A promotional-goods house supplies large companies with gifts for their yearly campaigns. It wants a small camera quadcopter with propeller guards, which people with no flying practice can use at home and in a calm garden. Its customers reopen their contracts every year, and each wants its own accent colour, so that colour must change without touching the rest of the craft.

The pilot uses the house's existing 2.4 GHz stick controller. One button takes off and lands, and the craft holds its height by itself. The pilot must tell nose from tail at dusk. The user aims the camera by hand before take-off; it films to a microSD card (11 x 15 x 1 mm). Card and battery are changed without tools. The house supplies the battery pack and charges it outside the craft.

The maker moulds plastics and assembles by hand. His moulds take two slides at most, and his line can't adjust mechanisms.

| Need | Target or limit |
|---|---|
| Yearly volume | 100,000 |
| Width and length over everything | 390 mm at most |
| Height | 135 mm at most |
| Mass ready to fly | 160 g at most |
| Battery pack (given) | 3.7 V, 650 mAh, 43 x 25 x 9 mm, 17 g, BT2.0 connector |
| Power in hover | 15 W |
| Flight time | 0.12 h |
| Full-throttle lift at 3.7 V | at least 1.2 times the weight |
| Flat wall touched from any side | at least 25 mm from the blade tips |
| Camera aim | level to at least 25° down |
| Camera above a flat floor, any aim | at least 4 mm |
| Fall onto a hard floor | 1 m, still flies |
| Air | 5 to 35 °C, dry to damp |

---

**What the battery allows**

The pack holds 0.65 Ah x 3.7 V = 2.4 Wh. If three quarters of that is used, 15 W lasts 0.75 x 2.4 / 15 = 0.12 h. Hover power therefore decides the rotors.

At the 160 g limit each of four rotors lifts 0.39 N. The ideal power is T^1.5 / √(2ρA). Propellers of 65 mm, such as a small motor turns directly, need 2.8 W each, or 11 W in all. Electronics and lamps take 1.2 of the 15 W, so motor, leads and blades would need a combined efficiency of 80%, which small brushed motors don't reach. Propellers of 125 mm need 1.4 W each, or 5.7 W in all, and 41% is enough.

A 125 mm propeller takes an estimated 3.8 mN m to lift 0.35 N at 4,900 rpm, so about 4.3 mN m at the 160 g limit. An 8.5 x 20 mm coreless motor gives 1.2 mN m at 2 A, so it needs a gear. One spur stage of 10 and 57 teeth gives 5.7:1. At 2 A that makes 6.8 mN m, or about 6.4 after losses. The drive is rated at 4.5 mN m, only 5% above that hover torque, so the motors' heat is to be tested.

**Rotor spacing and guards**

The rotors stand on a 150 mm square, which leaves 25 mm between neighbouring blade tips.

A hoop round each propeller is the obvious guard. To hold a wall 25 mm from the tips it needs a radius of 87.5 mm. Two such hoops overlap at 150 mm spacing, and each touches its neighbour's blade circle. I use an open rail on the outer side only, at radius 98.5 mm over 79°.

Three ribs run level at z = 84 mm to radius 66.5 mm, past the 62.5 mm tips, then bend up to the rail. The rail's ends reach 174 mm from the craft's centre line and the blades 137.5 mm, so a flat wall stays 36 mm away. The price is that this is a bumper and no cage: fingers can reach the blades from above and between the rotors. Before release the guards must keep fingers out, and other parts must shed at least the mass that this adds, as hover already takes about 14.8 of the 15 W allowed. Mass, lift, hover power and flight time must then be worked out again. The model doesn't have these changes yet: it still has the open rails, which let fingers reach the blades, and the other parts are not yet lightened.

**Holding a gear mesh that nobody adjusts**

Motor and rotor bearings could sit in the shells, but the centre distance would then depend on two thin mouldings and their joint. Instead one PA6 carrier per rotor holds the motor and both bushes, and one mould half cores the motor's bore and the lower bush's seat.

The centres are moulded at 13.38 mm, against the standard 0.4 x 67 / 2 = 13.4 mm, because damp nylon swells and the motor's press fit spreads them. In service I expect about 13.5 mm. The carrier sits on two pins, one in a slot, so that it can grow along the arm.

The 1.97 mm steel shaft runs in two sintered bronze bushes, with their centres 20 mm apart. The tooth force is 6.4 mN m / (11.4 mm x cos 20°) = 0.60 N, which puts about 0.69 N on the lower bush, or 0.17 MPa over its 2 x 2 mm. Lift passes from the propeller through a cross screw to the shaft, then through the gear's hub to the lower bush. The gear is acetal and the pinion PA6, a pair that runs dry.

**Thin shells**

Two shells form body, arms and gear housings. The arms are hollow boxes 17 mm wide, 20 mm deep at the root and 14 mm at the pod. Full lift of 0.56 N stresses them well under 1 MPa, so knocks and filling the mould set the wall.

I take PP at 0.75 mm. ABS is stiffer, but 16% heavier for the same wall, and it cracks where PP bends. PP also suits the guards, legs, propellers and battery door. At this volume all of these are injection moulded, and the shells' outer walls get 1° of draft.

PP holds glue badly. The canopy is therefore ABS, and the clear orange PC eyes and the orange ABS fin are glued into it. Another customer's colour changes only those three small mouldings. A lamp in the nose lights the eyes, and a lamp in each arm shines down through a window.

**Camera and legs**

The camera hangs under the belly, its tilt axis 29 mm above the floor. It turns on two spigots, and a squeezed O-ring on each keeps the setting. That needs no knob, and no adjusting in assembly. A rib in a notch stops the tilt at 0 and 30°. At 30° the lower edge of the face is the lowest point, about 5.5 mm above the floor, and this sets the leg height.

Each leg is a separate channel, 7.5 mm deep in a socket near the arm's root. The floor's push therefore enters at the arm's root and not at its tip, and a broken leg comes off with one screw.

**Battery, board and wires**

The pack slides into a tunnel in the belly from the tail. A door with a sprung latch closes it. The board's battery lead reaches out of the doorway, so the connector is joined outside and then tucked in.

The flight board, 38 x 44 mm, lies flat above the battery. It carries the controller, motion sensor, barometer for holding height, 2.4 GHz receiver and four motor switches. A blocked motor would draw 5 A through a 3 A plug, so the controller limits each motor to 3 A and all four to 9 A. It stops them after 0.3 s at that limit.

Each arm carries a motor pair and a lamp pair, each on its own plug. The motor leads run down a duct in the carrier, out of sight. A three-wire lead to the camera hangs in a loop that gives slack for the tilt.

**Assembly and service**

1. Press pinions, gears, bushes and motors together into four finished drives.
2. Fit switch, lamps, pack, door and board in the lower shell, then set the drives on their pins and plug in.
3. Glue eyes and fin into the canopy and screw it to the upper shell. Lower that shell and drive twelve screws from below.
4. Add camera, legs, guards and propellers.

A flat on the shaft lines up the propeller's cross hole. Dots under blades and pods show which hand goes where: one for anticlockwise, two for clockwise.

**Check against the brief**

- Width and length: met, 348 mm each of 390 mm allowed.
- Height: met, 119 mm at the rail's upturned ends, under 135 mm.
- Mass: 148 g estimated, of which wires, solder and the boards' components are about 5 g; to be weighed.
- Hover power: at 148 g each rotor takes about 2.1 W, and its motor 2.1 / (0.94 x 0.65) = 3.4 W. Four motors, with 1.2 W for electronics and lamps, make about 4 A x 3.7 V = 14.8 W; to be tested.
- Flight time: 0.12 h by the working above; to be tested.
- Lift at 3.7 V: an estimated 4 x 0.48 N against 1.45 N of weight, 1.3 times, and 1.2 times at 160 g; to be tested.
- Wall to blade tips: met, 36 mm against 25 mm, with the guard unbent. How far a bump bends it is to be tested.
- Propeller guards for people with no flying practice: missed, as fingers can reach the blades.
- Camera aim: met, 0 to 30° where 25° is asked. The grip of the O-rings is to be tested.
- Camera above the floor: met, about 5.5 mm at 30° where at least 4 mm is asked.
- Battery pack: met as new, 25 x 9 mm in a tunnel of at least 25.5 x 9.25 mm; the house must state its tolerance and swelling. Its change without tools: to be tested.
- Card change without tools: the camera's underside has a slot and a fingernail notch for it, but the card's socket isn't in the model yet; to be added and tested.
- Accent colour: met, only eyes and fin change.
- Two slides at most, nothing to adjust: met. The leg uses both slides.
- Fall of 1 m, 1.6 J at 160 g: to be tested.
- Height hold, one-button flight and view at dusk: to be tested.
- Existing controller: not shown; the house must name its radio protocol.
- Yearly volume: not shown; mould cavities and assembly time are to be worked out.
- Air: to be tested. The gears are the weak spot: at the widest tolerances, warm and damp, I estimate a contact ratio of only 1.05, to be reworked with the moulder's real tolerances before release.

Two more trade-offs remain. The centre of mass lies an estimated 2.3 mm behind the rotors' centre, so the rear motors work about 3% harder than the mean. Lift also falls as the cell empties, so the liveliest flying comes in the first minutes.

design.py (build123d, millimetres) builds the pieces and their assembly, and ends with product, the parts list, where each made piece names the folder of its shop programs. Its other words: bodies: what moves as one, the first standing still; joins: how the copies of a body hold; joints: a tree, each at 0 in the pose drawn; after: joints that move first; holds_by: the pair that keeps a setting, or hand, or load; stops: copies that meet at the end of a range; couples: gears, screws, belts and cables; cables: drawn only; order: each copy with the way it comes from, and how far; show: about six seconds of the product at work; comes_out: pulls right out; limbs: a latch, tab or flap that bends as part of its piece; yearly: how many are made in a year; spec: the ratings, loads, sizes and flows of such a product; drives: what moves each axis; balances: it walks, flies, swims or balances. Part 1 of 3:

FILE: design.py
"""Toy camera quadcopter with propeller guards. The nose points to -y; left (+x) and right are the craft's own."""

import math
from functools import cache

from build123d import *


# ---- Layout. Names that end in _Z are heights above the floor; u runs along an arm, v across it.
ROTOR_SPACING = 150
ARM = ROTOR_SPACING / math.sqrt(2)
ARM_ANGLES = (-45, 45, 135, -135)  # front left, rear left, rear right, front right
BLADE_ANGLES = (50, 316, 42, 306)
DRAFT = 1
UP = (Align.CENTER, Align.CENTER, Align.MIN)
DOWN = Rot(X=180)

# ---- Thread-forming screws, 1.4 mm
SCREW_D, SCREW_HEAD_D, SCREW_HEAD_H = 1.4, 2.7, 1.15
PILOT_D, CLEAR_D, WELL_D, BOSS_D = 1.1, 1.6, 3.1, 3.1

# ---- Shells
WALL = 0.75
SEAM_Z = 70
ROOF_Z, ROOF_R, ROOF_EDGE_R = 87.3, 800, 1.5
FLOOR_Z, ARM_FLOOR_Z, FLOOR_EDGE_R = 65.5, 68, 1.3
FLOOR_RISE = (49.5, 63)  # radii between which the floor rises to the arms
ARM_HALF, ARM_END_U, ARM_END_R = 8.5, 93, 3
NOSE_Y, NOSE_R = -55.3, 17
CHIN_Z, CHIN_ANGLE = 69, 20
SHOULDER_U, SHOULDER_R = 51.5, 9
WAIST_X = 33
HIP_U, HIP_R = 54, 6
TAIL_Y, TAIL_X, TAIL_R = 46, 16, 5
POD_R, POD_TIP, POD_HEEL = 14.3, (6, 11.5), (-10.5, 10)  # tip and heel: centre along the arm, radius
POD_TOP_Z, POD_FLOOR_Z, POD_EDGE_R = 86.5, 67.3, 1.1
BLISTER_D, BLISTER_Z = 6.2, 63.6
POD_VENT_D, POD_VENT_R, POD_VENT_ANGLES = 3, 7.5, (0, 60, 120, 240, 300)
SLOT_U, SLOT_PITCH, SLOT_COUNT, SLOT_L, SLOT_W, SLOT_ANGLE = 71.5, 3, 4, 7.5, 1.1, 52
GILLS, GILL_W, GILL_ANGLE = ((46.5, -7, 9), (45.5, -3.8, 12), (45.5, -0.5, 15)), 1.0, 21  # u, v, length
ROOT_SCREW_U = 58.5
POD_SCREW = (-20.5, 4.8)  # from the rotor's axis
EAR_Z, EAR_T = 73, 1.1  # carriers and light lenses are clamped here between the shells' bosses
TAB_T, TAB_U, TAB_V, TAB_Z, TAB_LEAD = 0.8, (53.5, 73), 5.4, 72.5, 12  # the lead-in is in degrees
CARRIER_PINS, CARRIER_PIN_D, CARRIER_PIN_Z = ((14.2, 0), (-24.2, 4.8)), 1.5, 75.6  # from the rotor's axis
PIN_SLOT_IN, PIN_SLOT_OUT = 0.5, 0.1  # the outer pin stands in a slot, along which the nylon carrier swells freely
THRUST_PIN_D, END_FLOAT = 1.6, 0.2  # a spindle at rest stands on this pin in its blister
MARK_D, MARK_PITCH, POD_MARK, BLADE_MARK = 1.4, 2.6, (-7, 6), 14  # dots under pod and blade: one for anticlockwise, two for clockwise
ROOF_RIB_U, ROOF_RIB_Z = 63, 80.5
RESTS = ((0, 12.5), (80, 12.1), (-80, 12.1))  # angle and inner radius; the gear moves toward the first as its carrier swells
BELLY_Z, BELLY_HALF, BELLY_FRONT_Y, BELLY_R = 59.5, 21, -20, 5
SOCKET_U, SOCKET_Z = (33.4, 48.4), 62  # the legs' sockets, inside
LEG_TOP_Z, LEG_SCREW_U, LEG_SCREW_L = 69.5, 36.3, 8
SOCKET_WALL, SOCKET_RIB_U, SOCKET_RIB_V = 0.9, (41, 47.6), 11

# ---- Canopy
CANOPY_WALL = 0.9
CANOPY_Z, CANOPY_Y, CANOPY_DROP = 84, -5.5, 1.5  # rim, middle, and how far the ovoid's centre lies under the rim
DOME, HOOD = (28, 50.5, 19.5), (28.6, 50.9, 21.1)  # half axes
HOOD_FRONT_Y, HOOD_STEP_R = -10, 31
CANOPY_SCREW_Y = (-27, 31)
DECK_RIM, DECK_BAR, DECK_FRONT_Y = 3, 7, -32
EYE = ((8.2, 86.3), (12.8, 88.2), (17.8, 92.6), (13, 90.6), (8.2, 89.3))  # x, z: lower edge outward, upper edge back
EYE_T, EYE_BACK_Y, EYE_PLAY = 1.2, -31, 0.12
NOSE_LAMP_Y, LAMP_POST_D, LAMP_SLOT_W = -40, 5.3, 1.5
CREST_Y, CREST_HALF, CREST_T = 17, (8.5, 25.5), 1.1
FIN_Y, FIN_Z, FIN_T, FIN_SLOPE = (6, 41.5), 103.6, 1.8, 4
FIN_PEG_Y, FIN_PEG_D = (2, 22), 1.8

# ---- Drive: 8520 coreless motor, one spur stage of 57 / 10
MOTOR_D, MOTOR_L, MOTOR_SHAFT_D, MOTOR_SHAFT_L = 8.5, 20, 1, 5
MODULE, PINION_TEETH, GEAR_TEETH, SHIFT, BACKLASH = 0.4, 10, 57, 0.35, 0.04
CENTRES = MODULE * (PINION_TEETH + GEAR_TEETH) / 2 - 0.02  # moulded close, as the nylon carrier swells and the motor's press fit pushes it away from the gear
MOTOR_Z = 74
PINION_Z, PINION_H, PINION_BORE, PINION_FLAT_R = 69.2, 3.4, 0.99, 0.46
GEAR_Z, GEAR_HUB_D, GEAR_HUB_H, GEAR_THRUST_D, GEAR_BORE = 68.7, 5, 3.9, 3.8, 2.06  # 2% tight on the knurl's mean size
GEAR_RIM_FROM, GEAR_RIM_H, GEAR_RIM_R, GEAR_WEB, GEAR_HOLE_D, GEAR_HOLE_R = 0.9, 2.4, 9.8, 0.9, 5.2, 6.4
SHAFT_D, SHAFT_L, KNURL_D, KNURL_L, SHAFT_HEAD_D, SHAFT_HEAD_H = 1.97, 39.1, 2.1, 3.6, 3, 0.7
FLAT_AT, FLAT_L = 0.6, 4.2  # the flat at the shaft's tip, which clocks the propeller
BUSH_BORE, BUSH_D, BUSH_H, BUSH_PROUD, FLUTES, FLUTE_DEPTH = 2, 5.1, 2, 0.2, 8, 0.1
BUSH_SEAT_D, TOWER_BORE = 5, 4
TOWER_D, TOWER_Z = 6.7, 94.5
TOWER_RIB_T, TOWER_RIB_R, TOWER_SIDE_RIB_R = 1.1, 6.8, 5.7
CAN_D, CAN_Z, CAN_CAP = 10.1, 99, 0.9  # the motor's tower
MOTOR_SEAT_D, MOTOR_SEAT_L, MOTOR_SEAT_LEAD = 8.3, 1.5, 0.4  # the lands between the windows spring, and still grip when the nylon is damp and warm
CRUSH_RIB_BORE, CRUSH_RIB_W = 8.4, 0.4
WINDOW_W, WINDOW_Z, WINDOW_R, WINDOW_ANGLES = 1.8, 89.5, 3.5, (38, 90, 142, -142, -90, -38)
DUCT_W, DUCT_R, CAN_RIB_T = 3.2, 6.1, 1.6
TOWER_EDGE = 0.35
DUCT_Z, DUCT_BORE_W, DUCT_BORE_R = 80, 1.9, 5.3
RING_R = (11.7, 12.9)

# ---- Propeller; z from the top of its hub
PROP_Z, PROP_R, HUB_D, HUB_H, HUB_DIMPLE_D = 111.8, 62.5, 6, 16.3, 2.8
HUB_BLEND = ((-6, 2.9, 2.85), (-3.8, 3.5, 2.95), (-1.6, 6, 3.05))  # z and half axes of the blend from hub to blades
HUB_BORE, HUB_BORE_END, HUB_DIMPLE_H = 2.02, GEAR_Z + SHAFT_L - PROP_Z, 3  # the bore ends on the shaft's tip
CROSS_SCREW_D, CROSS_SCREW_AT, CROSS_SCREW_SEAT, CROSS_HOLE_D = 1.2, HUB_BORE_END - 1.8, 2.1, 1.25  # near the tip, where the shaft is hardly bent
# radius; y of the leading and trailing edge; the mean line's height at the leading edge, its drop and its camber (6%); thickness at nose, middle and tail
BLADE = ((0, 3.3, -3.3, -2, 0, 0, 3, 4, 3), (5, 3.3, -3.7, -0.7, 2, 0.3, 1.5, 2.2, 1.2), (10, 3.4, -5.4, -0.5, 4, 0.65, 1.1, 1.5, 0.8), (15, 3.5, -9, -0.4, 6.6, 1, 0.9, 1.25, 0.8),
         (22, 3.6, -14.2, -0.3, 9.4, 1.35, 0.85, 1.15, 0.8), (32, 3.8, -11.7, -0.2, 7.1, 1.1, 0.8, 1.05, 0.8), (43, 4, -9, -0.1, 4.8, 0.9, 0.8, 1, 0.75),
         (54, 4.2, -6.4, 0, 3.1, 0.7, 0.75, 0.9, 0.75), (PROP_R, 4.3, -4.3, 0.1, 2.1, 0.55, 0.75, 0.85, 0.75))
BLADE_TAIL_L = 1.6  # the tail thins to its edge over this length; a longer thin edge would not fill
BLADE_STATIONS, BLADE_TIP_R, BLADE_TIP_STATIONS = 26, 3.6, (1.2, 0.4)  # further sections so far from the tip round its corners

# ---- Guard
RIB_Z, RIB_BEND_AT, RIB_BEND_R, RIB_START = 84.2, 66.5, 31, 16.6
RIB_SIZES = ((2.6, 4), (2.6, 2.9), (2.3, 2.2))  # width and depth at root, bend and top
SIDE_RIB_ROOT, SIDE_RIB_ANGLE = (8.6, 12.1), 27
BRACE_R, BRACE_D = 60, 2.5
RAIL_R, RAIL_Z, RAIL_SIZES = 98.5, 113, ((2.6, 3.4), (2.4, 2.8), (1.9, 1.9))  # at the middle, the side ribs and the tips
RAIL_LEVEL, RAIL_END, RAIL_RISE, RAIL_TIP_R = 32.5, 39.5, 5, 0.6  # degrees, degrees, mm, mm
SADDLE_T, SADDLE_Z, SADDLE_ANGLE, SADDLE_R = 1.1, 81.3, 64, 9
GUARD_SCREW_R = 13.6
GUARD_WELL_Z, GUARD_PEG, GUARD_PEG_D = 85.2, (8.3, 7.8), 1.8

# ---- Leg; u from the craft's centre, z
LEG_BACK = ((48.3, 62), (53.6, 54.6), (61.3, 44.2), (69, 31.3), (75.2, 17.2), (79, 4.5))
LEG_FRONT = ((37, 49.2), (47.6, 44.2), (56.4, 37), (64.2, 26), (69.6, 14.8), (72.8, 4.5))
LEG_HALF, LEG_TAPER, LEG_CHAMFER = 2.7, 0.6, 0.9
LEG_WALL, LEG_SPINE, LEG_TOP_T, LEG_WEB_U, LEG_WEB_Z = 1, 1.5, 1.7, 39.5, (62, 57, 51)
FOOT_U, FOOT, FOOT_H, FOOT_R = 77.3, (14, 11.5), 5.2, 1.5

# ---- Battery, door, switch and lights, all
BATTERY, BATTERY_Y, BAY_PLAY, BAY_DRAFT = (25, 43, 9), 21.3, 0.25, 0.55
BAY_ROOF_Y, BAY_FUNNEL_Y, BAY_WALL_Z, BAY_FLARE = (28.5, 32.5), 36, 67, 1.3  # the roof's end turns up, and the walls spread to the doorway
BAY_WINDOW, THUMB_NOTCH = (-8, 8, 3, 19), (14, 9)
DOOR_X, DOOR_TOP_Z, DOOR_Y, DOOR_T = (-14.6, 18.2), 80, 44.4, 1.3
DOOR_RIB_Z, DOOR_RIB, DOOR_RIB_END_X, DOOR_STOP_X = (62.5, 65.7, 68.9), (0.8, 1.4), 8, -5
HINGE, KNUCKLE_R, HINGE_PIN_D, HINGE_HOLE_D, HINGE_SEAT_Z, DOOR_OPENS = (15.4, 42.9), 1.5, 1.5, 1.7, 63, 110
LATCH_Z, LATCH_X, LATCH_Y, LATCH_BITE, LATCH_T, LATCH_BENDS = (71.4, 79.4), (-14.3, -8.3), (33.5, 48), 1.2, 1.7, 9
SWITCH_AT, SWITCH, SWITCH_KNOB, SWITCH_THROW, SWITCH_PITCH = (26.5, 7), (3.8, 8.6, 3.6), 1.5, 2, 2.5
LENS_U, LENS_W, LENS_FLANGE = (66.7, 77.8), 4.4, 0.5
LED_D, LED_FLANGE_D = 3, 3.8

# ---- Flight board
BOARD, BOARD_Y, BOARD_Z, BOARD_T, BOARD_R = (38, 44), 7, 73.2, 0.8, 2.5
BOARD_HOLES = (16.3, 19)  # the camera's brackets screw into the same four bosses from below
BOARD_HOLE_D = CLEAR_D + 0.1
# poles, pitch, width, body behind and before the pins, height, and the plug's grip
ARM_PLUG = (2, 2.5, 7.5, 1.5, 6.7, 3.8, 1.5)  # JST EH, for a motor
BATTERY_PLUG = (2, 2.5, 6.5, 1.5, 7, 4, 6.5)  # BT2.0 on leads, with estimated sizes
SMALL_PLUG, CAMERA_PLUG = (2, 1.25, 4.25, 1.05, 4.45, 3.5, 2), (3, 1.25, 5.5, 1.05, 4.45, 3.5, 2)  # Molex PicoBlade
LAMP_PLUG = (2, 1.25, 4.25, 0, 4.2, 3.2, 1.5)  # Molex PicoBlade, upright
ARM_SOCKET_Y, SMALL_SOCKET_X, LAMP_SOCKET_AT = 10.5, 6.2, (11.4, 18.4)
PIGTAIL_AT, PIGTAIL_PITCH, PIGTAIL_D, STOWED_AT = (-6.4, 18), 3, 1.5, (5.5, 22, BOARD_Z + BOARD_T + 0.05)  # the battery lead's pads; where its socket lies in flight
AERIAL_AT, CAMERA_LEAD_Y = (-17.3, 3.4), -12

# ---- Camera; y and z from its tilt axis
TILT_AT, TILT = (0, BOARD_Y, 29), 30
CAMERA_WALL = 0.9
FACE, FACE_R, FACE_Y, FACE_Z, FACE_DEPTH = (35, 39), 5, -31, 9.7, 8
BEZEL_R, BEZEL_H = (15.4, 13.4), 7
BEZEL_GROOVE_R, BEZEL_DISH_R, LENS_OPENING_R, LENS_SEAT = 11.7, 6.6, 3, 3.6
MIC_AT, MIC_D = (3.6, -4.2), 1
FACE_SCREW = (13.8, 21.5)  # x, z
FACE_SEAT_X, HOOK_W, HOOK_T, HOOK_L, HOOK_CATCH, HOOK_BITE = 9, 3, 1, 6.6, 4.6, 0.4  # ribs and snap hooks at the face's lower edge
BEZEL_BLEND_R = 1
NECK_HALF = 11
NECK = ((0, 0, 9.3), (-9, 14, 5), (-22, 17, 2), (-22, -6, 2))
BARREL_R, BARREL_X, CAP_X = 10.5, 17.5, 23.5
JOURNAL_R, JOURNAL_X, CAP_BORE_R = 9.4, 19, 9.55
ORING, ORING_SEAT_R, ORING_X = (16, 1.5), 8.35, 19.9  # greased, and squeezed by a sixth
STOP_W, STOP_X = 1.6, 21.2
BRACKET_T, STRUT_T, GUSSET_T = 1.1, 0.8, 1.3
BRACKET_FOOT_T, BRACKET_FOOT_X, BRACKET_FOOT_Y = 2.4, (13.4, 20.3), (14.6, 21.3)
CAMERA_SCREWS, CAMERA_BOARD_T = ((-19, 14), (-19, -3.3)), 0.8
CAMERA_LEAD_AT = (-12, 15.2)
RIBBON_AT, RIBBON_SOCKET = (-11.6, 5.35), (15.1, 4.4, 1.2, 2)  # Hirose FH12, 24 ways: width, body before and behind its origin, height
RIBBON_T, RIBBON_END, RIBBON_NECK, RIBBON_HIGH, RIBBON_BOW = 0.3, (12.5, 5), (6.3, 11.2), 1, 2.5
CARD_Y, CARD_SLOT, CARD_SCOOP = -8, (12, 2.4), (8, 5)  # microSD, 11 x 15 x 1
LENS_BARREL_D, LENS_HOLDER, LENS_L, LENS_PLAY, LENS_LEDGE = 7, 8.5, 9, 0.05, 0.7  # M7 lens module


# ---------------------------------------------------------------- shared shapes

def tan(degrees):
    return math.tan(math.radians(degrees))


def polar(radius, degrees, z=0):
    return Vector(radius * math.cos(math.radians(degrees)), radius * math.sin(math.radians(degrees)), z)


def on_arms(*spots):
    """Places (u, v, z) on each of the four arms, with x along the arm."""
    return [Rot(Z=angle) * Pos(*spot) for angle in ARM_ANGLES for spot in spots]


def outline(wheels, inset=0.0, z=0.0):
    """A face bounded by arcs (x, y, radius), anticlockwise, and their common tangents. A negative radius is hollow."""
    rings = [(Vector(x, y, z), r - inset) for x, y, r in wheels]
    following = rings[1:] + rings[:1]
    normals = [math.degrees(math.atan2((b - a).Y, (b - a).X) - math.acos((ra - rb) / (b - a).length)) for (a, ra), (b, rb) in zip(rings, following)]
    edges = []
    for k, ((a, ra), (b, rb)) in enumerate(zip(rings, following)):
        start, end = normals[k - 1], normals[k]
        sweep = (end - start) % 360 if ra > 0 else -((start - end) % 360)
        edges.append(Edge.make_three_point_arc(a + polar(ra, start), a + polar(ra, start + sweep / 2), a + polar(ra, end)))
        edges.append(Edge.make_line(a + polar(ra, end), b + polar(rb, end)))
    return Face(Wire(edges))


def drafted(wheels, z0, z1, inset=0.0, draft=DRAFT):
    """That outline at z0, drawn to z1 and narrowing on the way."""
    return Solid.make_loft([outline(wheels, inset, z0).outer_wire(), outline(wheels, inset + abs(z1 - z0) * tan(draft), z1).outer_wire()], ruled=True)


def corners(x0, x1, y0, y1, r):
    return ((x1 - r, y0 + r, r), (x1 - r, y1 - r, r), (x0 + r, y1 - r, r), (x0 + r, y0 + r, r))


def post(d, z0, z1, draft=0.6):
    """A round post or core pin, d across at its free end z1 and wider at its root z0."""
    root = d / 2 + abs(z1 - z0) * tan(draft)
    plane = Plane((0, 0, z0), x_dir=polar(1, 37), z_dir=(0, 0, z1 - z0))
    return Solid.make_cone(root, d / 2, abs(z1 - z0), plane) if draft else Solid.make_cylinder(d / 2, abs(z1 - z0), plane)


def rib(x0, x1, y0, y1, z0, z1, draft=0.6):
    """A rib or block of that size at its free end z1, and wider at its root z0."""
    def ring(grow, z):
        return Wire.make_polygon([(x0 - grow, y0 - grow, z), (x1 + grow, y0 - grow, z), (x1 + grow, y1 + grow, z), (x0 - grow, y1 + grow, z)])
    return Solid.make_loft([ring(abs(z1 - z0) * tan(draft), z0), ring(0, z1)], ruled=True)


def block(x0, x1, y0, y1, z0, z1):
    return Solid.make_box(x1 - x0, y1 - y0, z1 - z0, Plane((x0, y0, z0)))


def eased(solid, size):
    """That post or rib with a lead-in round its upper end."""
    return solid.chamfer(size, None, solid.faces().sort_by(Axis.Z)[-1].edges())


def outside_of(solid):
    return block(-ARM, ARM, -ARM, ARM, 0, PROP_Z).cut(solid)


def body_plan():
    def beside_arm(u, v, r, rear):
        return ((u - v) / math.sqrt(2), (u + v) / math.sqrt(2) * (1 if rear else -1), r)
    waist_r = (WAIST_X - ARM_HALF * math.sqrt(2)) / (math.sqrt(2) - 1)
    end_v = ARM_HALF - ARM_END_R
    left = [beside_arm(SHOULDER_U, ARM_HALF + SHOULDER_R, -SHOULDER_R, False),
            beside_arm(ARM_END_U, end_v, ARM_END_R, False), beside_arm(ARM_END_U, -end_v, ARM_END_R, False),
            (WAIST_X + waist_r, 0, -waist_r),
            beside_arm(ARM_END_U, -end_v, ARM_END_R, True), beside_arm(ARM_END_U, end_v, ARM_END_R, True),
            beside_arm(HIP_U, ARM_HALF + HIP_R, -HIP_R, True), (TAIL_X, TAIL_Y - TAIL_R, TAIL_R)]
    return [(0, NOSE_Y + NOSE_R, NOSE_R), *left, *[(-x, y, r) for x, y, r in reversed(left)]]


BODY_PLAN = body_plan()
POD_PLAN = ((POD_TIP[0], 0, POD_TIP[1]), (0, 0, POD_R), (POD_HEEL[0], 0, POD_HEEL[1]), (0, 0, POD_R))
BELLY_PLAN = corners(-BELLY_HALF, BELLY_HALF, BELLY_FRONT_Y, TAIL_Y - 0.5, BELLY_R)
PODS = on_arms((ARM, 0, 0))
SHELL_SCREWS = on_arms((ROOT_SCREW_U, 0, 0), (ARM + POD_SCREW[0], POD_SCREW[1], 0), (ARM + POD_SCREW[0], -POD_SCREW[1], 0))
BOARD_BOSSES = [Pos(i * BOARD_HOLES[0], BOARD_Y + j * BOARD_HOLES[1]) for i in (1, -1) for j in (1, -1)]
LEG_SCREWS, GUARD_SCREWS = on_arms((LEG_SCREW_U, 0, 0)), on_arms((ARM + GUARD_SCREW_R, 0, 0))
BAY_FLOOR_Z = BELLY_Z + WALL
BAY_Y = (BATTERY_Y - BATTERY[1] / 2 - BAY_PLAY, DOOR_Y + 0.3)  # its front wall, and the end of its floor
CELL = Pos(0, BAY_Y[1], BAY_FLOOR_Z) * Rot(X=-BAY_DRAFT) * Pos(0, BATTERY_Y - BAY_Y[1])  # the cell lies on the drafted floor
SEAT = (HOOD[0] + 0.2, HOOD[1] + 0.1)


# ---------------------------------------------------------------- shells

@cache
def upper_hull(inset):
    """The upper shell's outside, or the surface that lies so far inside it; that runs on below the seam."""
    past = 1 if inset else 0
    with BuildPart() as pod:
        add(drafted(POD_PLAN, SEAM_Z - past, POD_TOP_Z - inset, inset - past * tan(DRAFT)))
        fillet(pod.faces().sort_by(Axis.Z)[-1].edges(), POD_EDGE_R - inset)
    with BuildPart() as hull:
        add(drafted(BODY_PLAN, SEAM_Z - past, ROOF_Z + 1, inset - past * tan(DRAFT)))
        with Locations((0, 0, ROOF_Z - ROOF_R)):
            Sphere(ROOF_R - inset, rotation=(0, 90, 0), mode=Mode.INTERSECT)
        fillet(hull.faces().filter_by(GeomType.SPHERE).edges(), ROOF_EDGE_R - inset)
        with BuildSketch(Plane((0, CANOPY_Y, CANOPY_Z - inset))):  # the canopy's seat
            Ellipse(SEAT[0] + inset, SEAT[1] + inset)
        extrude(amount=10, mode=Mode.SUBTRACT)
        with Locations(PODS):
            add(pod.part)
    return hull.part


def tower_opening():
    """The keyhole in a pod's deck through which the carrier's towers stand."""
    gap = 0.35
    with BuildSketch() as opening:
        Circle(TOWER_D / 2 + gap)
        SlotOverall(2 * (TOWER_RIB_R + gap) + 0.4, TOWER_RIB_T + 2 * gap)
        SlotOverall(2 * (TOWER_SIDE_RIB_R + gap) + 0.4, TOWER_RIB_T + 2 * gap, rotation=90)
        with Locations((-CENTRES / 2, 0)):
            Rectangle(CENTRES, TOWER_RIB_T + 2 * gap)
        with Locations((-CENTRES, 0)):
            Circle(CAN_D / 2 + gap)
            Rectangle(2 * (DUCT_R + gap + 0.1), CAN_RIB_T + 2 * gap + 0.3)
    return opening.sketch


def vent_slots():
    """Four short slots and three gills on each arm."""
    with BuildSketch() as vents:
        with Locations(Rot(Z=ARM_ANGLES[0])):
            with Locations(*[(SLOT_U + k * SLOT_PITCH, -0.5) for k in range(SLOT_COUNT)]):
                SlotOverall(SLOT_L, SLOT_W, rotation=-SLOT_ANGLE)
            for u, v, length in GILLS:
                with Locations((u, -v)):
                    SlotOverall(length, GILL_W, rotation=-GILL_ANGLE)
        mirror(about=Plane.YZ)
        mirror(about=Plane.XZ)
    return vents.sketch


def upper_doorway():
    return rib(*DOOR_X, TAIL_Y - 1.5, TAIL_Y + 2, SEAM_Z - 1, DOOR_TOP_Z)


def make_upper_shell():
    deck = CANOPY_Z - WALL
    with BuildPart() as fittings:
        with Locations(SHELL_SCREWS):
            add(post(BOSS_D, ROOF_Z, EAR_Z + EAR_T))
        with Locations(on_arms((ROOF_RIB_U, 0, 0))):
            add(rib(-0.35, 0.35, -ARM_HALF - 1, ARM_HALF + 1, ROOF_Z, ROOF_RIB_Z))
        with Locations(GUARD_SCREWS):
            add([post(BOSS_D, POD_TOP_Z, GUARD_WELL_Z - 5), rib(0, 5, -0.35, 0.35, POD_TOP_Z, GUARD_WELL_Z - 4.5), post(WELL_D + 4.4, POD_TOP_Z, GUARD_WELL_Z - WALL, 0)])
        with Locations(HINGE):  # the door's upper pivot
            add([post(HINGE_HOLE_D + 2.2, ROOF_Z, DOOR_TOP_Z), rib(-1.1, 1.1, 0, 4, ROOF_Z, DOOR_TOP_Z + 0.5)])
        with Locations((DOOR_STOP_X, DOOR_Y - DOOR_T - 0.15)):  # the door's stop
            add([rib(-0.4, 0.4, -2.5, 0, ROOF_Z, DOOR_TOP_Z - 1.6), rib(-0.35, 0.35, -1, 4, ROOF_Z, DOOR_TOP_Z + 0.5)])
        with Locations(*[(SWITCH_AT[0], SWITCH_AT[1] + side * (SWITCH[1] / 2 - 0.5)) for side in (1, -1)]):
            add(post(1.8, ROOF_Z, FLOOR_Z + WALL + SWITCH[2] + 0.15))  # these hold the switch down
        add(outside_of(upper_hull(WALL / 2)), mode=Mode.SUBTRACT)
        with Locations((0, SWITCH_AT[1])):  # the sprue's stub
            add(post(3.4, CANOPY_Z - 0.1, ROOF_Z, 2))
    with BuildPart() as openings:
        extrude(vent_slots().moved(Pos(Z=ROOF_RIB_Z)), amount=10, dir=(0, 0, 1))
        with BuildSketch(Plane.XY.offset(POD_TOP_Z - WALL - 0.1)):
            with Locations(PODS):
                add(tower_opening())
            with Locations(on_arms(*[(ARM + GUARD_PEG[0], side * GUARD_PEG[1], 0) for side in (1, -1)])):
                Circle(GUARD_PEG_D / 2 + 0.08)
        extrude(amount=2)
        with Locations(on_arms((ARM - CENTRES, 0, 0))):  # the motor tower's duct stands in the pod's heel
            add(rib(-DUCT_R - 1.1, 0, -DUCT_W / 2 - 0.5, DUCT_W / 2 + 0.5, POD_TOP_Z + 1, DUCT_Z + 1))
        with Locations(GUARD_SCREWS):
            add([post(WELL_D + 1.6, POD_TOP_Z + 1, GUARD_WELL_Z, 0), post(PILOT_D, POD_TOP_Z, SEAM_Z, 0)])
        with Locations(SHELL_SCREWS):
            add(post(PILOT_D, SEAM_Z, EAR_Z + EAR_T + 6, 0))
        with BuildSketch(Plane.XY.offset(deck - 0.1)):  # windows in the deck under the canopy
            with Locations((0, CANOPY_Y)):
                Ellipse(SEAT[0] - DECK_RIM, SEAT[1] - DECK_RIM)
            Rectangle(DECK_BAR, ARM, mode=Mode.SUBTRACT)
            with Locations((0, SWITCH_AT[1])):
                Rectangle(ARM, DECK_BAR + 2, mode=Mode.SUBTRACT)
            with Locations((0, DECK_FRONT_Y)):
                Rectangle(ARM, ARM, align=(Align.CENTER, Align.MAX), mode=Mode.SUBTRACT)
            with Locations(*[(0, y) for y in CANOPY_SCREW_Y]):
                Circle(CLEAR_D / 2)
        extrude(amount=2)
        with Locations((0, NOSE_LAMP_Y)):  # passes over the nose lamp's dome and keeps its flange down
            add(post(LED_D + 0.3, deck - 1, CANOPY_Z + 3, 0))
        add(upper_doorway())
        with Locations(HINGE):  # a funnel finds the door's pin
            add([post(HINGE_HOLE_D, SEAM_Z, DOOR_TOP_Z + 3.2, 0), post(HINGE_HOLE_D - 0.1, DOOR_TOP_Z - 0.1, DOOR_TOP_Z + 1, 35)])
    with BuildPart() as shell:
        add(upper_hull(0))
        add(upper_hull(WALL), mode=Mode.SUBTRACT)
        add(fittings.part)
        add(openings.part, mode=Mode.SUBTRACT)
    return shell.part


@cache
def lower_hull(inset):
    """The lower shell's outside, or the surface that lies so far inside it; that runs on above the seam."""
    past = 1 if inset else 0
    top, spread = SEAM_Z + past, inset - past * tan(DRAFT)
    low, high = Vector(FLOOR_RISE[0], FLOOR_Z + inset), Vector(FLOOR_RISE[1], ARM_FLOOR_Z + inset)
    with BuildPart() as floor:
        with BuildSketch(Plane.XZ):
            with BuildLine():
                Polyline(high, (2 * ARM, high.Y), (2 * ARM, top + 1), (0, top + 1), (0, low.Y), low)
                TangentArc(low, (low + high) / 2, tangent=(1, 0))
                TangentArc(high, (low + high) / 2, tangent=(-1, 0))
            make_face()
        revolve(axis=Axis.Z)
    with BuildPart() as pod:
        add(drafted(POD_PLAN, top, POD_FLOOR_Z + inset, spread))
        fillet(pod.faces().sort_by(Axis.Z)[0].edges(), FLOOR_EDGE_R - inset)
        with Locations((0, 0), (-CENTRES, 0)):
            add(post(BLISTER_D - 2 * inset, SEAM_Z - 1, BLISTER_Z + inset, DRAFT))
        fillet(pod.faces().filter_by(Plane.XY).group_by(Axis.Z)[0].edges(), FLOOR_EDGE_R - inset)
    with BuildPart() as belly:
        add(drafted(BELLY_PLAN, FLOOR_Z + 2, BELLY_Z + inset, inset))
        fillet(belly.faces().sort_by(Axis.Z)[0].edges(), FLOOR_EDGE_R - inset)
    with BuildPart() as hull:
        add(drafted(BODY_PLAN, top, FLOOR_Z - 1, spread))
        add(floor.part, mode=Mode.INTERSECT)
        under = hull.faces().filter_by(lambda f: f.normal_at().Z < -0.7)
        sides = hull.faces().filter_by(lambda f: abs(f.normal_at().Z) < 0.1)
        fillet([e for e in under.edges() if e in sides.edges()], FLOOR_EDGE_R - inset)
        with Locations(Pos(0, NOSE_Y, CHIN_Z) * Rot(X=-CHIN_ANGLE) * Pos(Z=inset - 5)):  # the chin
            Box(2 * NOSE_R + 6, 24, 10, mode=Mode.SUBTRACT)
        add(belly.part)
        with Locations(PODS):
            add(pod.part)
    return hull.part


def lower_doorway():
    return rib(*DOOR_X, DOOR_Y - 0.6, TAIL_Y + 2, SEAM_Z + 1, BAY_FLOOR_Z)


def bay_room(wall=0.0, end=TAIL_Y + 2):
    """The battery's tunnel, which a slide forms from the tail."""
    def ring(y, right=0.0, left=0.0, up=0.0):
        opens = (y - BAY_Y[0]) * tan(BAY_DRAFT)
        half, floor = BATTERY[0] / 2 + BAY_PLAY + opens + wall, BAY_FLOOR_Z + (BAY_Y[1] - BAY_Y[0]) * tan(BAY_DRAFT)
        z0, z1 = BAY_FLOOR_Z - 0.1 if wall else floor - opens, floor + BATTERY[2] + BAY_PLAY + opens + up + wall
        lean = (z1 - z0) * tan(0.6) if wall else 0
        return Wire.make_polygon([(-half - right - lean, y - lean, z0), (half + left + lean, y - lean, z0), (half + left, y, z1), (-half - right, y, z1)])
    flares = (BAY_FLARE + 0.1, BAY_FLARE / 3, BAY_FLARE)
    return Solid.make_loft([ring(BAY_Y[0] - wall), ring(BAY_ROOF_Y[0]), ring(BAY_ROOF_Y[1], up=BAY_FLARE), ring(BAY_FUNNEL_Y, up=BAY_FLARE),
                            ring(DOOR_Y - DOOR_T - 1, *flares), ring(end, *flares)], ruled=True)


def leg_socket(wall=0.0):
    """The pocket for a leg's head, which tapers like the leg; with wall, its outside."""
    halves = [LEG_HALF + 0.05 - (u - SOCKET_U[0]) * tan(LEG_TAPER) for u in SOCKET_U]
    side = [(u + way * 0.3, half - 0.3) for u, half, way in zip(SOCKET_U, halves, (1, -1))]
    plan = [(u, -v, 0.3) for u, v in side] + [(u, v, 0.3) for u, v in reversed(side)]
    return drafted(plan, LEG_TOP_Z + wall, FLOOR_Z + 0.3 if wall else SOCKET_Z - 1, -wall, -0.55), plan


def make_lower_shell():
    floor, half, bay = FLOOR_Z + WALL, TAB_T / 2, BAY_FLOOR_Z - 0.1
    with BuildPart() as room:  # all that a tab may fill: it merges with this shell's wall, and leads the other's on
        add(lower_hull(WALL / 2))
        split(bisect_by=Plane.XY.offset(SEAM_Z - 0.2), keep=Keep.BOTTOM)
        add(drafted(BODY_PLAN, SEAM_Z - 0.2, EAR_Z + 1, WALL + 0.06, TAB_LEAD))
        with Locations(PODS):
            add(drafted(POD_PLAN, SEAM_Z - 0.2, EAR_Z + 1, WALL + 0.06, TAB_LEAD))
    with BuildPart() as tabs:
        with Locations([place * Rot(Z=turn) for place in on_arms(*[(u, 0, 0) for u in TAB_U]) for turn in (0, 180)]):
            add(rib(-half, half, TAB_V, ARM_HALF + 2, FLOOR_Z, TAB_Z))
        with Locations(on_arms(*[(u, 0, 0) for u in SOCKET_RIB_U])):  # these lead a landing from the leg's socket into the side walls
            add(rib(-half, half, -SOCKET_RIB_V, SOCKET_RIB_V, FLOOR_Z + 0.2, TAB_Z))
        with PolarLocations(0, 2):
            add(rib(WAIST_X - 3, WAIST_X + 1, -half, half, FLOOR_Z, TAB_Z))
        add(rib(-half, half, NOSE_Y - 1, NOSE_Y + 3.5, FLOOR_Z, TAB_Z))
        for turn, radius in RESTS:  # the carrier's ring rests on these
            with Locations([pod * Rot(Z=turn) for pod in PODS]):
                add(rib(radius, POD_R + 5, -half, half, POD_FLOOR_Z, EAR_Z))
        with Locations(SHELL_SCREWS):
            add(post(WELL_D + 2 * WALL, FLOOR_Z, EAR_Z))
        add(outside_of(room.part), mode=Mode.SUBTRACT)
    (pocket, socket_plan), (hood, _) = leg_socket(), leg_socket(SOCKET_WALL)
    with BuildPart() as tunnel:  # the battery's bay: a roof keeps the cell off the board's pins, and its walls run to the doorway
        add(bay_room(WALL, DOOR_Y - 0.6))
        add(block(-BELLY_HALF, BELLY_HALF, BAY_ROOF_Y[1], TAIL_Y, BAY_WALL_Z, BOARD_Z), mode=Mode.SUBTRACT)
        add(block(0, BELLY_HALF, HINGE[1] - KNUCKLE_R - 0.6, TAIL_Y, HINGE_SEAT_Z - 0.2, BOARD_Z), mode=Mode.SUBTRACT)
        add(block(*BAY_WINDOW, SEAM_Z - 1, BOARD_Z), mode=Mode.SUBTRACT)
        for side in (1, -1):
            add(rib(*sorted((side * BATTERY[0] / 2, side * BOARD_HOLES[0])), BOARD_Y + BOARD_HOLES[1] - 0.9, BOARD_Y + BOARD_HOLES[1] + 0.9, bay, SEAM_Z))
    with BuildPart() as fittings:
        with Locations(on_arms((0, 0, 0))):
            add(drafted(socket_plan, FLOOR_Z + 0.4, SOCKET_Z, -SOCKET_WALL - 0.12, 0.6))
            add([hood, rib(LEG_SCREW_U, ROOT_SCREW_U - WELL_D / 2 - 0.4, -half, half, LEG_TOP_Z, TAB_Z - 0.3)])
            add(rib(SOCKET_U[1] + 0.3, ROOT_SCREW_U - WELL_D / 2 - 0.3, -half - 0.05, half + 0.05, FLOOR_Z + 0.2, LEG_TOP_Z + 0.2) & lower_hull(WALL / 2).rotate(Axis.Z, -ARM_ANGLES[0]))
        with Locations(LEG_SCREWS):
            add(post(BOSS_D, LEG_TOP_Z + 0.2, LEG_TOP_Z - LEG_TOP_T + LEG_SCREW_L + 0.3))
        with Locations(PODS):
            add(post(THRUST_PIN_D, BLISTER_Z + WALL - 0.1, GEAR_Z - SHAFT_HEAD_H - END_FLOAT))
            for (u, v), under in zip(CARRIER_PINS, (POD_FLOOR_Z, ARM_FLOOR_Z)):  # these locate the carrier
                add(Pos(u, v) * eased(post(CARRIER_PIN_D, under + WALL - 0.1, CARRIER_PIN_Z, 0.5), 0.45))
            add(rib(CARRIER_PINS[1][0], POD_SCREW[0] - WELL_D / 2 - 0.3, POD_SCREW[1] - half, POD_SCREW[1] + half, ARM_FLOOR_Z + WALL - 0.1, EAR_Z - 0.3))
        for k, pod in enumerate(PODS):  # the hand of its propeller
            with Locations(*[pod * Pos(POD_MARK[0] - n * MARK_PITCH, POD_MARK[1]) for n in range(1 + k % 2)]):
                add(post(MARK_D, POD_FLOOR_Z + 0.1, POD_FLOOR_Z - 0.3, 10))
        with Locations(on_arms((ARM - CENTRES, 0, 0))):  # these keep the motors from working down
            add(rib(0.2 - MOTOR_D / 2, 0.95 - MOTOR_D / 2, -0.9, 0.9, POD_FLOOR_Z + WALL - 0.1, MOTOR_Z - 0.2))
        with Locations((0, NOSE_LAMP_Y)):  # the nose lamp stands in this slotted tube, so that no wire ties the shells together
            top = CANOPY_Z - WALL - 0.2
            add(post(LAMP_POST_D, floor - 0.1, top, 0.5))
            add([post(LED_FLANGE_D - 0.08, top + 1, CANOPY_Z - WALL - 1, 0), post(LED_D + 0.1, top, floor - 0.1, 0.5),
                 rib(-LAMP_SLOT_W / 2, LAMP_SLOT_W / 2, 0, LAMP_POST_D, top + 1, SEAM_Z)], mode=Mode.SUBTRACT)
        with Locations(BOARD_BOSSES):
            add(post(BOSS_D, bay, BOARD_Z))
        with BuildSketch(Plane((*SWITCH_AT, floor))):  # the switch's pocket
            RectangleRounded(SWITCH[0] + 0.2 + 2 * WALL, SWITCH[1] + 0.2 + 2 * WALL, WALL)
            Rectangle(SWITCH[0] + 0.2, SWITCH[1] + 0.2, mode=Mode.SUBTRACT)
        extrude(amount=2.2)
    with BuildPart() as openings:
        with Locations(SHELL_SCREWS):
            add([post(WELL_D, BELLY_Z, EAR_Z - 1), post(CLEAR_D, BELLY_Z, EAR_Z + 1, 0)])
        with Locations(on_arms((0, 0, 0))):
            add([pocket, drafted(socket_plan, SOCKET_Z - 0.1, SOCKET_Z + 0.7, -0.45, 30)])
        with Locations(LEG_SCREWS + BOARD_BOSSES):
            add(post(PILOT_D, BELLY_Z - 1, DOOR_TOP_Z, 0))
        with BuildSketch(Plane.XY.offset(POD_FLOOR_Z - 0.1)):  # windows for the lights, vents in the gear covers
            with Locations(on_arms((sum(LENS_U) / 2, 0, 0))):
                SlotCenterToCenter(LENS_U[1] - LENS_U[0], LENS_W + 0.2)
            with Locations([pod * Pos(polar(POD_VENT_R, turn)) for pod in PODS for turn in POD_VENT_ANGLES]):
                Circle(POD_VENT_D / 2)
        extrude(amount=2)
        add(block(-3.2, 3.2, CAMERA_LEAD_Y - 2, CAMERA_LEAD_Y + 2, BELLY_Z - 1, BAY_FLOOR_Z + 1))
        with BuildSketch(Plane((0, BAY_Y[1], BELLY_Z - 1))):  # a thumb draws the cell out here
            SlotOverall(2 * THUMB_NOTCH[1], THUMB_NOTCH[0], rotation=90)
        extrude(amount=3)
        with Locations(HINGE):
            add([post(HINGE_HOLE_D, BELLY_Z - 1, SEAM_Z, 0), post(HINGE_HOLE_D - 0.1, HINGE_SEAT_Z + 0.1, HINGE_SEAT_Z - 0.35, 40)])
        with Locations((*SWITCH_AT, floor)):
            Box(SWITCH_KNOB + 0.6, SWITCH_KNOB + SWITCH_THROW + 0.6, 3)
    with BuildPart() as shell:
        add(lower_hull(0))
        add(lower_hull(WALL), mode=Mode.SUBTRACT)
        add([tabs.part, tunnel.part])
        add(fittings.part)
        add([lower_doorway(), block(*DOOR_X, BAY_Y[1], TAIL_Y + 2, BELLY_Z - 1, BAY_FLOOR_Z + 1)], mode=Mode.SUBTRACT)
        with Locations(HINGE):  # the door stands upright in this deep seat until the upper shell comes
            add(post(HINGE_HOLE_D + 1.7, bay, HINGE_SEAT_Z))
        add(bay_room(), mode=Mode.SUBTRACT)
        add(openings.part, mode=Mode.SUBTRACT)
    return shell.part


def make_battery_door():
    """Built round its hinge pins. Its flat inside stops the cell, and a U-shaped spring catches behind the tail wall."""
    x0, outer = DOOR_X[0] + 0.3 - HINGE[0], DOOR_Y - HINGE[1]
    z0, z1 = BAY_FLOOR_Z + 0.3, DOOR_TOP_Z - 0.2
    (left, right), (back, tip) = [x - HINGE[0] for x in LATCH_X], [y - HINGE[1] for y in LATCH_Y]
    barb, catch, bend = DOOR_X[0] - LATCH_BITE - HINGE[0], TAIL_Y - WALL - 0.3 - HINGE[1], LATCH_T + 0.7
    with BuildPart() as door:
        with BuildSketch(Plane.XY.offset(z0)):
            Circle(KNUCKLE_R - 0.05)
            Polygon((-KNUCKLE_R, outer - DOOR_T), (0, outer - DOOR_T), (0, outer - 0.2), (-1, outer), (x0, outer), (x0 + 0.2, outer - DOOR_T), align=None)
        extrude(amount=z1 - z0, dir=(0, 0, 1))
        add(block(-HINGE_HOLE_D / 2 - 1.3, 2, -2, 2, BELLY_Z, HINGE_SEAT_Z + 0.1), mode=Mode.SUBTRACT)
        add(post(HINGE_PIN_D, BELLY_Z, DOOR_TOP_Z + 2.8, 0))
        chamfer([door.edges().sort_by(Axis.Z)[k] for k in (0, -1)], 0.35)
        add(block(x0 - 1, right - LATCH_T, -1, outer + 1, LATCH_Z[0] - 1, z1 + 1), mode=Mode.SUBTRACT)
        with BuildSketch(Plane.XY.offset(LATCH_Z[0])):
            with BuildLine():
                middle = right - 0.2 - bend
                Polyline((middle - bend, back + bend), (left, catch - 3.4), (barb, catch - 0.7), (barb, catch - 0.3), (left, catch), (left + 0.05, tip),
                         (left + LATCH_T - 0.05, tip), (left + LATCH_T, catch - 3.4), (middle - bend + LATCH_T, back + bend))
                ThreePointArc((middle - bend + LATCH_T, back + bend), (middle, back + LATCH_T), (middle + bend - LATCH_T, back + bend))
                Polyline((middle + bend - LATCH_T, back + bend), (right - LATCH_T, outer), (right, outer - 0.1), (middle + bend, back + bend))
                ThreePointArc((middle + bend, back + bend), (middle, back), (middle - bend, back + bend))
            make_face()
        extrude(amount=LATCH_Z[1] - LATCH_Z[0], dir=(0, 0, 1))
        (thick, high), post_x = DOOR_RIB, right - LATCH_T / 2
        with Locations(Plane.XZ):  # ribs on the outside carry the cell's push to hinge and latch
            for z in DOOR_RIB_Z:
                add(rib(x0 + 0.5, DOOR_RIB_END_X - HINGE[0], z - thick / 2, z + thick / 2, 0.1 - outer, -outer - high))
            add(rib(post_x - 0.5, post_x + 0.5, z0 + 0.5, z1 - 0.5, 0.1 - outer, -outer - high - 0.1))
    return door.part


def make_light_lens():
    """Lies in a window under an arm, holds its lamp, and has an ear under the arm's root screw."""
    floor, length = ARM_FLOOR_Z + WALL, LENS_U[1] - LENS_U[0]
    with BuildPart() as lens:
        with BuildSketch(Plane((length / 2, 0, ARM_FLOOR_Z))):
            SlotCenterToCenter(length, LENS_W)
        extrude(amount=WALL + 0.05)
        with BuildSketch(Plane((length / 2, 0, floor + 0.05))):
            SlotCenterToCenter(length, LENS_W + 2 * LENS_FLANGE)
        extrude(amount=EAR_T)
        for lean, z in ((0, floor + 0.05), (0.1, EAR_Z + EAR_T)):  # the tube leans toward the ear, which gives both sides their draft
            with BuildSketch(Plane((-lean, 0, z))):
                Circle(LENS_W / 2 + LENS_FLANGE + 0.1 - lean / 2)
        loft()
        ear = ROOT_SCREW_U - LENS_U[0]
        with BuildSketch(Plane((ear / 2, 0, EAR_Z))):
            SlotCenterToCenter(-ear, CLEAR_D + 2 * EAR_T + 0.2)
            with Locations((ear / 2, 0)):
                Circle(CLEAR_D / 2, mode=Mode.SUBTRACT)
        extrude(amount=EAR_T)
        add(post(LED_D + 0.15, EAR_Z + 2, floor + 0.7), mode=Mode.SUBTRACT)
    return lens.part


# ---------------------------------------------------------------- canopy

@cache
def ovoid(half_axes, inset):
    with BuildPart() as egg:
        Sphere(1, rotation=(0, 90, 0))
        add(egg.part.rotate(Axis.Z, 90).transform_geometry(Matrix([[half_axes[0] - inset, 0, 0, 0], [0, half_axes[1] - inset, 0, CANOPY_Y],
                                                                   [0, 0, half_axes[2] - inset, CANOPY_Z - CANOPY_DROP]])), mode=Mode.REPLACE)
        split(bisect_by=Plane.XY.offset(CANOPY_Z - 1))
    return egg.part


@cache
def canopy_hull(inset):
    """The dome, and the hood that steps up behind it."""
    with BuildPart() as hull:
        add(ovoid(HOOD, inset))
        with Locations((0, HOOD_FRONT_Y + HOOD_STEP_R)):
            add(post(2 * (HOOD_STEP_R - inset), CANOPY_Z - 3, CANOPY_Z + HOOD[2], 3), mode=Mode.INTERSECT)
        add(ovoid(DOME, inset))
    return hull.part

def eye_prism(grow, side=1):
    """An eye's outline, drawn forward through the canopy."""
    with BuildPart() as prism:
        with BuildSketch(Plane.XZ.offset(-EYE_BACK_Y)) as eye:
            with BuildLine():
                points = [(side * x, z) for x, z in EYE]
                ThreePointArc(*points[:3])
                ThreePointArc(*points[2:])
                Line(points[-1], points[0])
            make_face()
            fillet(eye.vertices(), 0.35)
            if grow:
                offset(amount=grow)
        extrude(amount=DOME[1], dir=(0, -1, 0))
    return prism.part


def make_canopy():
    with BuildPart() as bosses:
        with Locations(*[(0, y) for y in CANOPY_SCREW_Y]):
            add(post(BOSS_D, CANOPY_Z + HOOD[2], CANOPY_Z))
        add(canopy_hull(CANOPY_WALL / 2), mode=Mode.INTERSECT)
    with BuildPart() as canopy:
        add(canopy_hull(0))
        add(canopy_hull(CANOPY_WALL), mode=Mode.SUBTRACT)
        split(bisect_by=Plane.XY.offset(CANOPY_Z))
        add(bosses.part)
        with Locations(*[(0, y) for y in CANOPY_SCREW_Y]):
            add(post(PILOT_D, CANOPY_Z - 1, CANOPY_Z + 7, 0), mode=Mode.SUBTRACT)
        with Locations(*[(0, y) for y in FIN_PEG_Y]):
            add(post(FIN_PEG_D + 0.25, CANOPY_Z + 5, FIN_Z + 5, 0), mode=Mode.SUBTRACT)
        for side in (1, -1):
            add(eye_prism(EYE_PLAY, side), mode=Mode.SUBTRACT)
    return canopy.part


def eye(side):
    with BuildPart() as flange:
        add(ovoid(DOME, CANOPY_WALL + 0.05))
        add(eye_prism(0.9, side), mode=Mode.INTERSECT)
    with BuildPart() as lens:
        add(ovoid(DOME, 0.05))
        add(eye_prism(0, side), mode=Mode.INTERSECT)
        add(flange.part)
        add(ovoid(DOME, CANOPY_WALL + 0.05 + EYE_T), mode=Mode.SUBTRACT)
    return lens.part


def make_left_eye():
    return eye(1)


def make_right_eye():
    return eye(-1)


def hood_height(y):
    return CANOPY_Z - CANOPY_DROP + HOOD[2] * math.sqrt(1 - ((y - CANOPY_Y) / HOOD[1]) ** 2)


def make_fin():
    with BuildPart() as blade:
        add(drafted(((0, FIN_Y[1] - 2, FIN_T / 2), (0, FIN_Y[0], FIN_T / 2)), FIN_Z, CANOPY_Z + 4, draft=-FIN_SLOPE))
        fillet(blade.faces().sort_by(Axis.Z)[-1].edges(), 0.5)
    with BuildPart() as fin:
        with BuildSketch(Plane((0, CREST_Y, CANOPY_Z))):
            Ellipse(*CREST_HALF)
        extrude(amount=HOOD[2] + 5)
        add(ovoid(HOOD, -CREST_T), mode=Mode.INTERSECT)
        add(blade.part)
        add(ovoid(HOOD, -0.05), mode=Mode.SUBTRACT)
        for y in FIN_PEG_Y:
            with Locations((0, y)):
                add(post(FIN_PEG_D, hood_height(y) + 0.55, hood_height(y) - 2.2, 0))
    return fin.part


# ---------------------------------------------------------------- drive

def lead_exit():
    return rib(-DUCT_R - 0.4, 0, -DUCT_W / 2 - 0.3, DUCT_W / 2 + 0.3, EAR_Z - 1, DUCT_Z, 0.55)


def can_window():
    return rib(WINDOW_R, CAN_D / 2 + 1, -WINDOW_W / 2, WINDOW_W / 2, CAN_Z + 1, WINDOW_Z, DRAFT)


def make_carrier():
    """Built round the rotor's axis, with the motor toward -x."""
    plate, half, under_deck = EAR_Z + EAR_T, TOWER_RIB_T / 2, POD_TOP_Z - WALL - 0.15
    (outer_u, outer_v), inner_pin = CARRIER_PINS
    pin_hole, seat_z = CARRIER_PIN_D + 0.16, MOTOR_Z + MOTOR_L - MOTOR_SEAT_L
    with BuildPart() as carrier:
        with BuildSketch(Plane.XY.offset(EAR_Z)):  # half ring, spokes and ears
            Circle(RING_R[1])
            Circle(RING_R[0], mode=Mode.SUBTRACT)
            with Locations((-1.5, 0)):
                Rectangle(RING_R[1], 3 * RING_R[1], align=(Align.MAX, Align.CENTER), mode=Mode.SUBTRACT)
            with PolarLocations(RING_R[0] / 2 + 0.3, 3, start_angle=-90, angular_range=270):
                Rectangle(RING_R[0], 1.8)
            for side in (1, -1):
                add(outline(((POD_SCREW[0], side * POD_SCREW[1], BOSS_D / 2 + 0.2), (-CENTRES - 1, side * 2.8, 2.2))))
            with Locations(*[(u + way * 0.8, v) for (u, v), way in zip(CARRIER_PINS, (-1, 1))]):  # lugs for the shell's locating pins
                SlotCenterToCenter(1.6, CARRIER_PIN_D + 1.8)
            with Locations((outer_u + (PIN_SLOT_OUT - PIN_SLOT_IN) / 2, outer_v)):
                SlotCenterToCenter(PIN_SLOT_IN + PIN_SLOT_OUT, pin_hole, mode=Mode.SUBTRACT)
            with Locations(inner_pin):
                Circle(pin_hole / 2, mode=Mode.SUBTRACT)
            with Locations(*[(POD_SCREW[0], side * POD_SCREW[1]) for side in (1, -1)]):
                Circle(CLEAR_D / 2, mode=Mode.SUBTRACT)
        extrude(amount=EAR_T, dir=(0, 0, 1))
        add(eased(post(TOWER_D, EAR_Z, TOWER_Z, 0.55), TOWER_EDGE))
        add(eased(rib(-CENTRES + 4, TOWER_RIB_R, -half, half, EAR_Z, TOWER_Z, 0.55), TOWER_EDGE - 0.05))
        add(eased(rib(-half, half, -TOWER_SIDE_RIB_R, TOWER_SIDE_RIB_R, EAR_Z, TOWER_Z, 0.55), TOWER_EDGE - 0.05))
        add(rib(TOWER_RIB_R - 1, TOWER_RIB_R + 2, -half + 0.1, half - 0.1, plate - 0.1, under_deck, 0.55))  # a knock from below goes to the deck
        with Locations((-CENTRES, 0)):
            add(eased(post(CAN_D, EAR_Z, CAN_Z, 0.55), TOWER_EDGE + 0.15))
            add(eased(rib(-DUCT_R, 0, -DUCT_W / 2, DUCT_W / 2, DUCT_Z, CAN_Z, 0.55), TOWER_EDGE))
            add(eased(rib(0, DUCT_R, -CAN_RIB_T / 2, CAN_RIB_T / 2, EAR_Z, CAN_Z, 0.55), TOWER_EDGE))
            # The motor goes in from below, along four crush ribs, into a short straight seat with a lead-in and a shoulder
            add(post(MOTOR_D, EAR_Z - 1, seat_z - MOTOR_SEAT_LEAD, 0.55), mode=Mode.SUBTRACT)
            with Locations([Rot(Z=angle) for angle in WINDOW_ANGLES if abs(angle) != 90]):
                add(rib(MOTOR_D / 2 - 0.2, MOTOR_D / 2 + 0.3, -CRUSH_RIB_W / 2, CRUSH_RIB_W / 2, WINDOW_Z + 0.5, MOTOR_Z + 0.5, 0.55))
            add(post(CRUSH_RIB_BORE, EAR_Z, WINDOW_Z + 1, 0), mode=Mode.SUBTRACT)
            with Locations((0, 0, seat_z - MOTOR_SEAT_LEAD)):
                Cone(MOTOR_D / 2, MOTOR_SEAT_D / 2, MOTOR_SEAT_LEAD, rotation=(0, 0, 37), align=UP, mode=Mode.SUBTRACT)
            add(post(MOTOR_SEAT_D, EAR_Z, MOTOR_Z + MOTOR_L, 0), mode=Mode.SUBTRACT)
            add(post(MOTOR_D - 1, EAR_Z, CAN_Z - CAN_CAP, 0.55), mode=Mode.SUBTRACT)
            # Its leads run down the inboard duct and leave into the arm
            add(rib(-DUCT_BORE_R, 0, -DUCT_BORE_W / 2, DUCT_BORE_W / 2, EAR_Z, CAN_Z - CAN_CAP, 0.55), mode=Mode.SUBTRACT)
            add(lead_exit(), mode=Mode.SUBTRACT)
            with Locations([Rot(Z=angle) for angle in WINDOW_ANGLES]):
                add(can_window(), mode=Mode.SUBTRACT)
        seat = BUSH_H - BUSH_PROUD
        add(post(TOWER_BORE, EAR_Z - 1, TOWER_Z, 0.7), mode=Mode.SUBTRACT)
        add(post(BUSH_SEAT_D, EAR_Z - 1, EAR_Z + seat, 0), mode=Mode.SUBTRACT)
        add(post(BUSH_SEAT_D, TOWER_Z + 1, TOWER_Z - seat, 0), mode=Mode.SUBTRACT)
    return carrier.part


def gear_face(teeth, shift):
    """Involute teeth of 20 degrees; the first is centred on +x."""
    pitch = MODULE * teeth / 2
    base, tip, root = pitch * math.cos(math.radians(20)), pitch + MODULE * (1 + shift), pitch - MODULE * (1.25 - shift)

    def half_angle(r):
        roll = math.acos(min(base / r, 1))
        thick = MODULE * (math.pi / 2 + 2 * shift * tan(20)) - BACKLASH
        return math.degrees(thick / (2 * pitch) + tan(20) - math.radians(20) - math.tan(roll) + roll)
    start, step, edges = max(base, root), 360 / teeth, []
    radii = (start, (start + tip) / 2, tip)
    for at in (k * step for k in range(teeth)):
        for side in (-1, 1):
            edges.append(Edge.make_three_point_arc(*[polar(r, at + side * half_angle(r)) for r in radii]))
            if root < base:
                edges.append(Edge.make_line(polar(root, at + side * half_angle(base)), polar(base, at + side * half_angle(base))))
        edges.append(Edge.make_line(polar(tip, at - half_angle(tip)), polar(tip, at + half_angle(tip))))
        edges.append(Edge.make_line(polar(root, at + half_angle(start)), polar(root, at + step - half_angle(start))))
    return Face(Wire(edges))


def make_main_gear():
    middle = GEAR_RIM_FROM + GEAR_RIM_H / 2
    with BuildPart() as gear:
        with BuildSketch(Plane.XY.offset(GEAR_RIM_FROM)):
            add(gear_face(GEAR_TEETH, -SHIFT))
            Circle(GEAR_RIM_R, mode=Mode.SUBTRACT)
        extrude(amount=GEAR_RIM_H, dir=(0, 0, 1))
        with BuildSketch(Plane.XY.offset(middle)):
            Circle(GEAR_RIM_R + 0.1)
            with PolarLocations(GEAR_HOLE_R, 6):
                Circle(GEAR_HOLE_D / 2, mode=Mode.SUBTRACT)
        extrude(amount=GEAR_WEB / 2, both=True)
        add(post(GEAR_HUB_D, middle, 0, DRAFT))
        add(eased(post(GEAR_HUB_D, middle, GEAR_HUB_H, DRAFT), (GEAR_HUB_D - GEAR_THRUST_D) / 2))  # its top runs on the lower bush and takes the lift
        add(post(GEAR_BORE, -1, GEAR_HUB_H + 1, 0), mode=Mode.SUBTRACT)
        chamfer(gear.faces().sort_by(Axis.Z)[0].inner_wires()[0].edges(), 0.2)
    return gear.part


def pinion_bore():
    """Three flats crush on the motor's shaft, so that the hub itself is hardly strained."""
    with BuildSketch() as bore:
        Circle(PINION_BORE / 2)
        RegularPolygon(PINION_FLAT_R, 3, major_radius=False, mode=Mode.INTERSECT)
    return bore.face()


def make_pinion():
    with BuildPart() as pinion:
        extrude(gear_face(PINION_TEETH, SHIFT), amount=PINION_H, dir=(0, 0, 1))
        extrude(pinion_bore(), amount=PINION_H, dir=(0, 0, 1), mode=Mode.SUBTRACT)
        with Locations(Pos(Z=PINION_H) * DOWN):  # the shaft's lead-in
            Cone(PINION_BORE / 2 + 0.15, PINION_FLAT_R - 0.05, 0.3, align=UP, mode=Mode.SUBTRACT)
    return pinion.part


def make_rotor_shaft():
    """z = 0 is the head's shoulder, on which the gear sits."""
    with BuildPart() as shaft:
        with BuildSketch(Plane.XZ):
            Polygon((0, -SHAFT_HEAD_H), (SHAFT_HEAD_D / 2 - 0.2, -SHAFT_HEAD_H), (SHAFT_HEAD_D / 2, 0.2 - SHAFT_HEAD_H), (SHAFT_HEAD_D / 2, 0), (KNURL_D / 2, 0), (KNURL_D / 2, KNURL_L),
                    (SHAFT_D / 2, KNURL_L + 0.2), (SHAFT_D / 2, SHAFT_L - 0.3), (SHAFT_D / 2 - 0.2, SHAFT_L), (0, SHAFT_L), align=None)
        revolve(axis=Axis.Z)
        add(block(-SHAFT_D, SHAFT_D, FLAT_AT, SHAFT_D, SHAFT_L - FLAT_L, SHAFT_L + 1), mode=Mode.SUBTRACT)
        with Locations((0, 0, PROP_Z + CROSS_SCREW_AT - GEAR_Z)):
            Cylinder(CROSS_HOLE_D / 2, 2 * SHAFT_D, rotation=(90, 0, 0), mode=Mode.SUBTRACT)
    return shaft.part


def bush_outline():
    """A straight knurl, into which the nylon creeps."""
    with BuildSketch() as knurl:
        Circle(BUSH_D / 2)
        with PolarLocations(BUSH_D / 2 + 3 * FLUTE_DEPTH, FLUTES):
            Circle(4 * FLUTE_DEPTH, mode=Mode.SUBTRACT)
    return knurl.face()


def make_bush():
    with BuildPart() as bush:
        Cylinder(BUSH_D / 2, BUSH_H, align=UP)
        Cylinder(BUSH_BORE / 2, BUSH_H, align=UP, mode=Mode.SUBTRACT)
        chamfer(bush.edges().filter_by(GeomType.CIRCLE), 0.15)
        extrude(bush_outline(), amount=BUSH_H, dir=(0, 0, 1), mode=Mode.INTERSECT)
    return bush.part


def blade_row(radius):
    a, b = next(pair for pair in zip(BLADE, BLADE[1:]) if radius <= pair[1][0])
    return between((a, b), (radius - a[0]) / (b[0] - a[0]))


def mean_line(row, y):
    """The height of a section's mean line at y."""
    _, lead, trail, height, drop, camber = row[:6]
    k = (lead - y) / (lead - trail)
    return height - drop * k + 4 * camber * k * (1 - k)


def blade_stations(hand, tip=BLADE_TIP_STATIONS):
    """From tip to tip: the side, the way that the blade leads in y, and its row. hand: 1 turns anticlockwise."""
    radii = sorted([PROP_R * k / BLADE_STATIONS for k in range(BLADE_STATIONS + 1)] + [PROP_R - short for short in tip])
    return [(side, side * hand, blade_row(radius)) for side, some in ((-1, radii[:0:-1]), (1, radii)) for radius in some]


def through(a, middle, b):
    """The control points of the parabola through three points."""
    return a, middle * 2 - (a + b) / 2, b
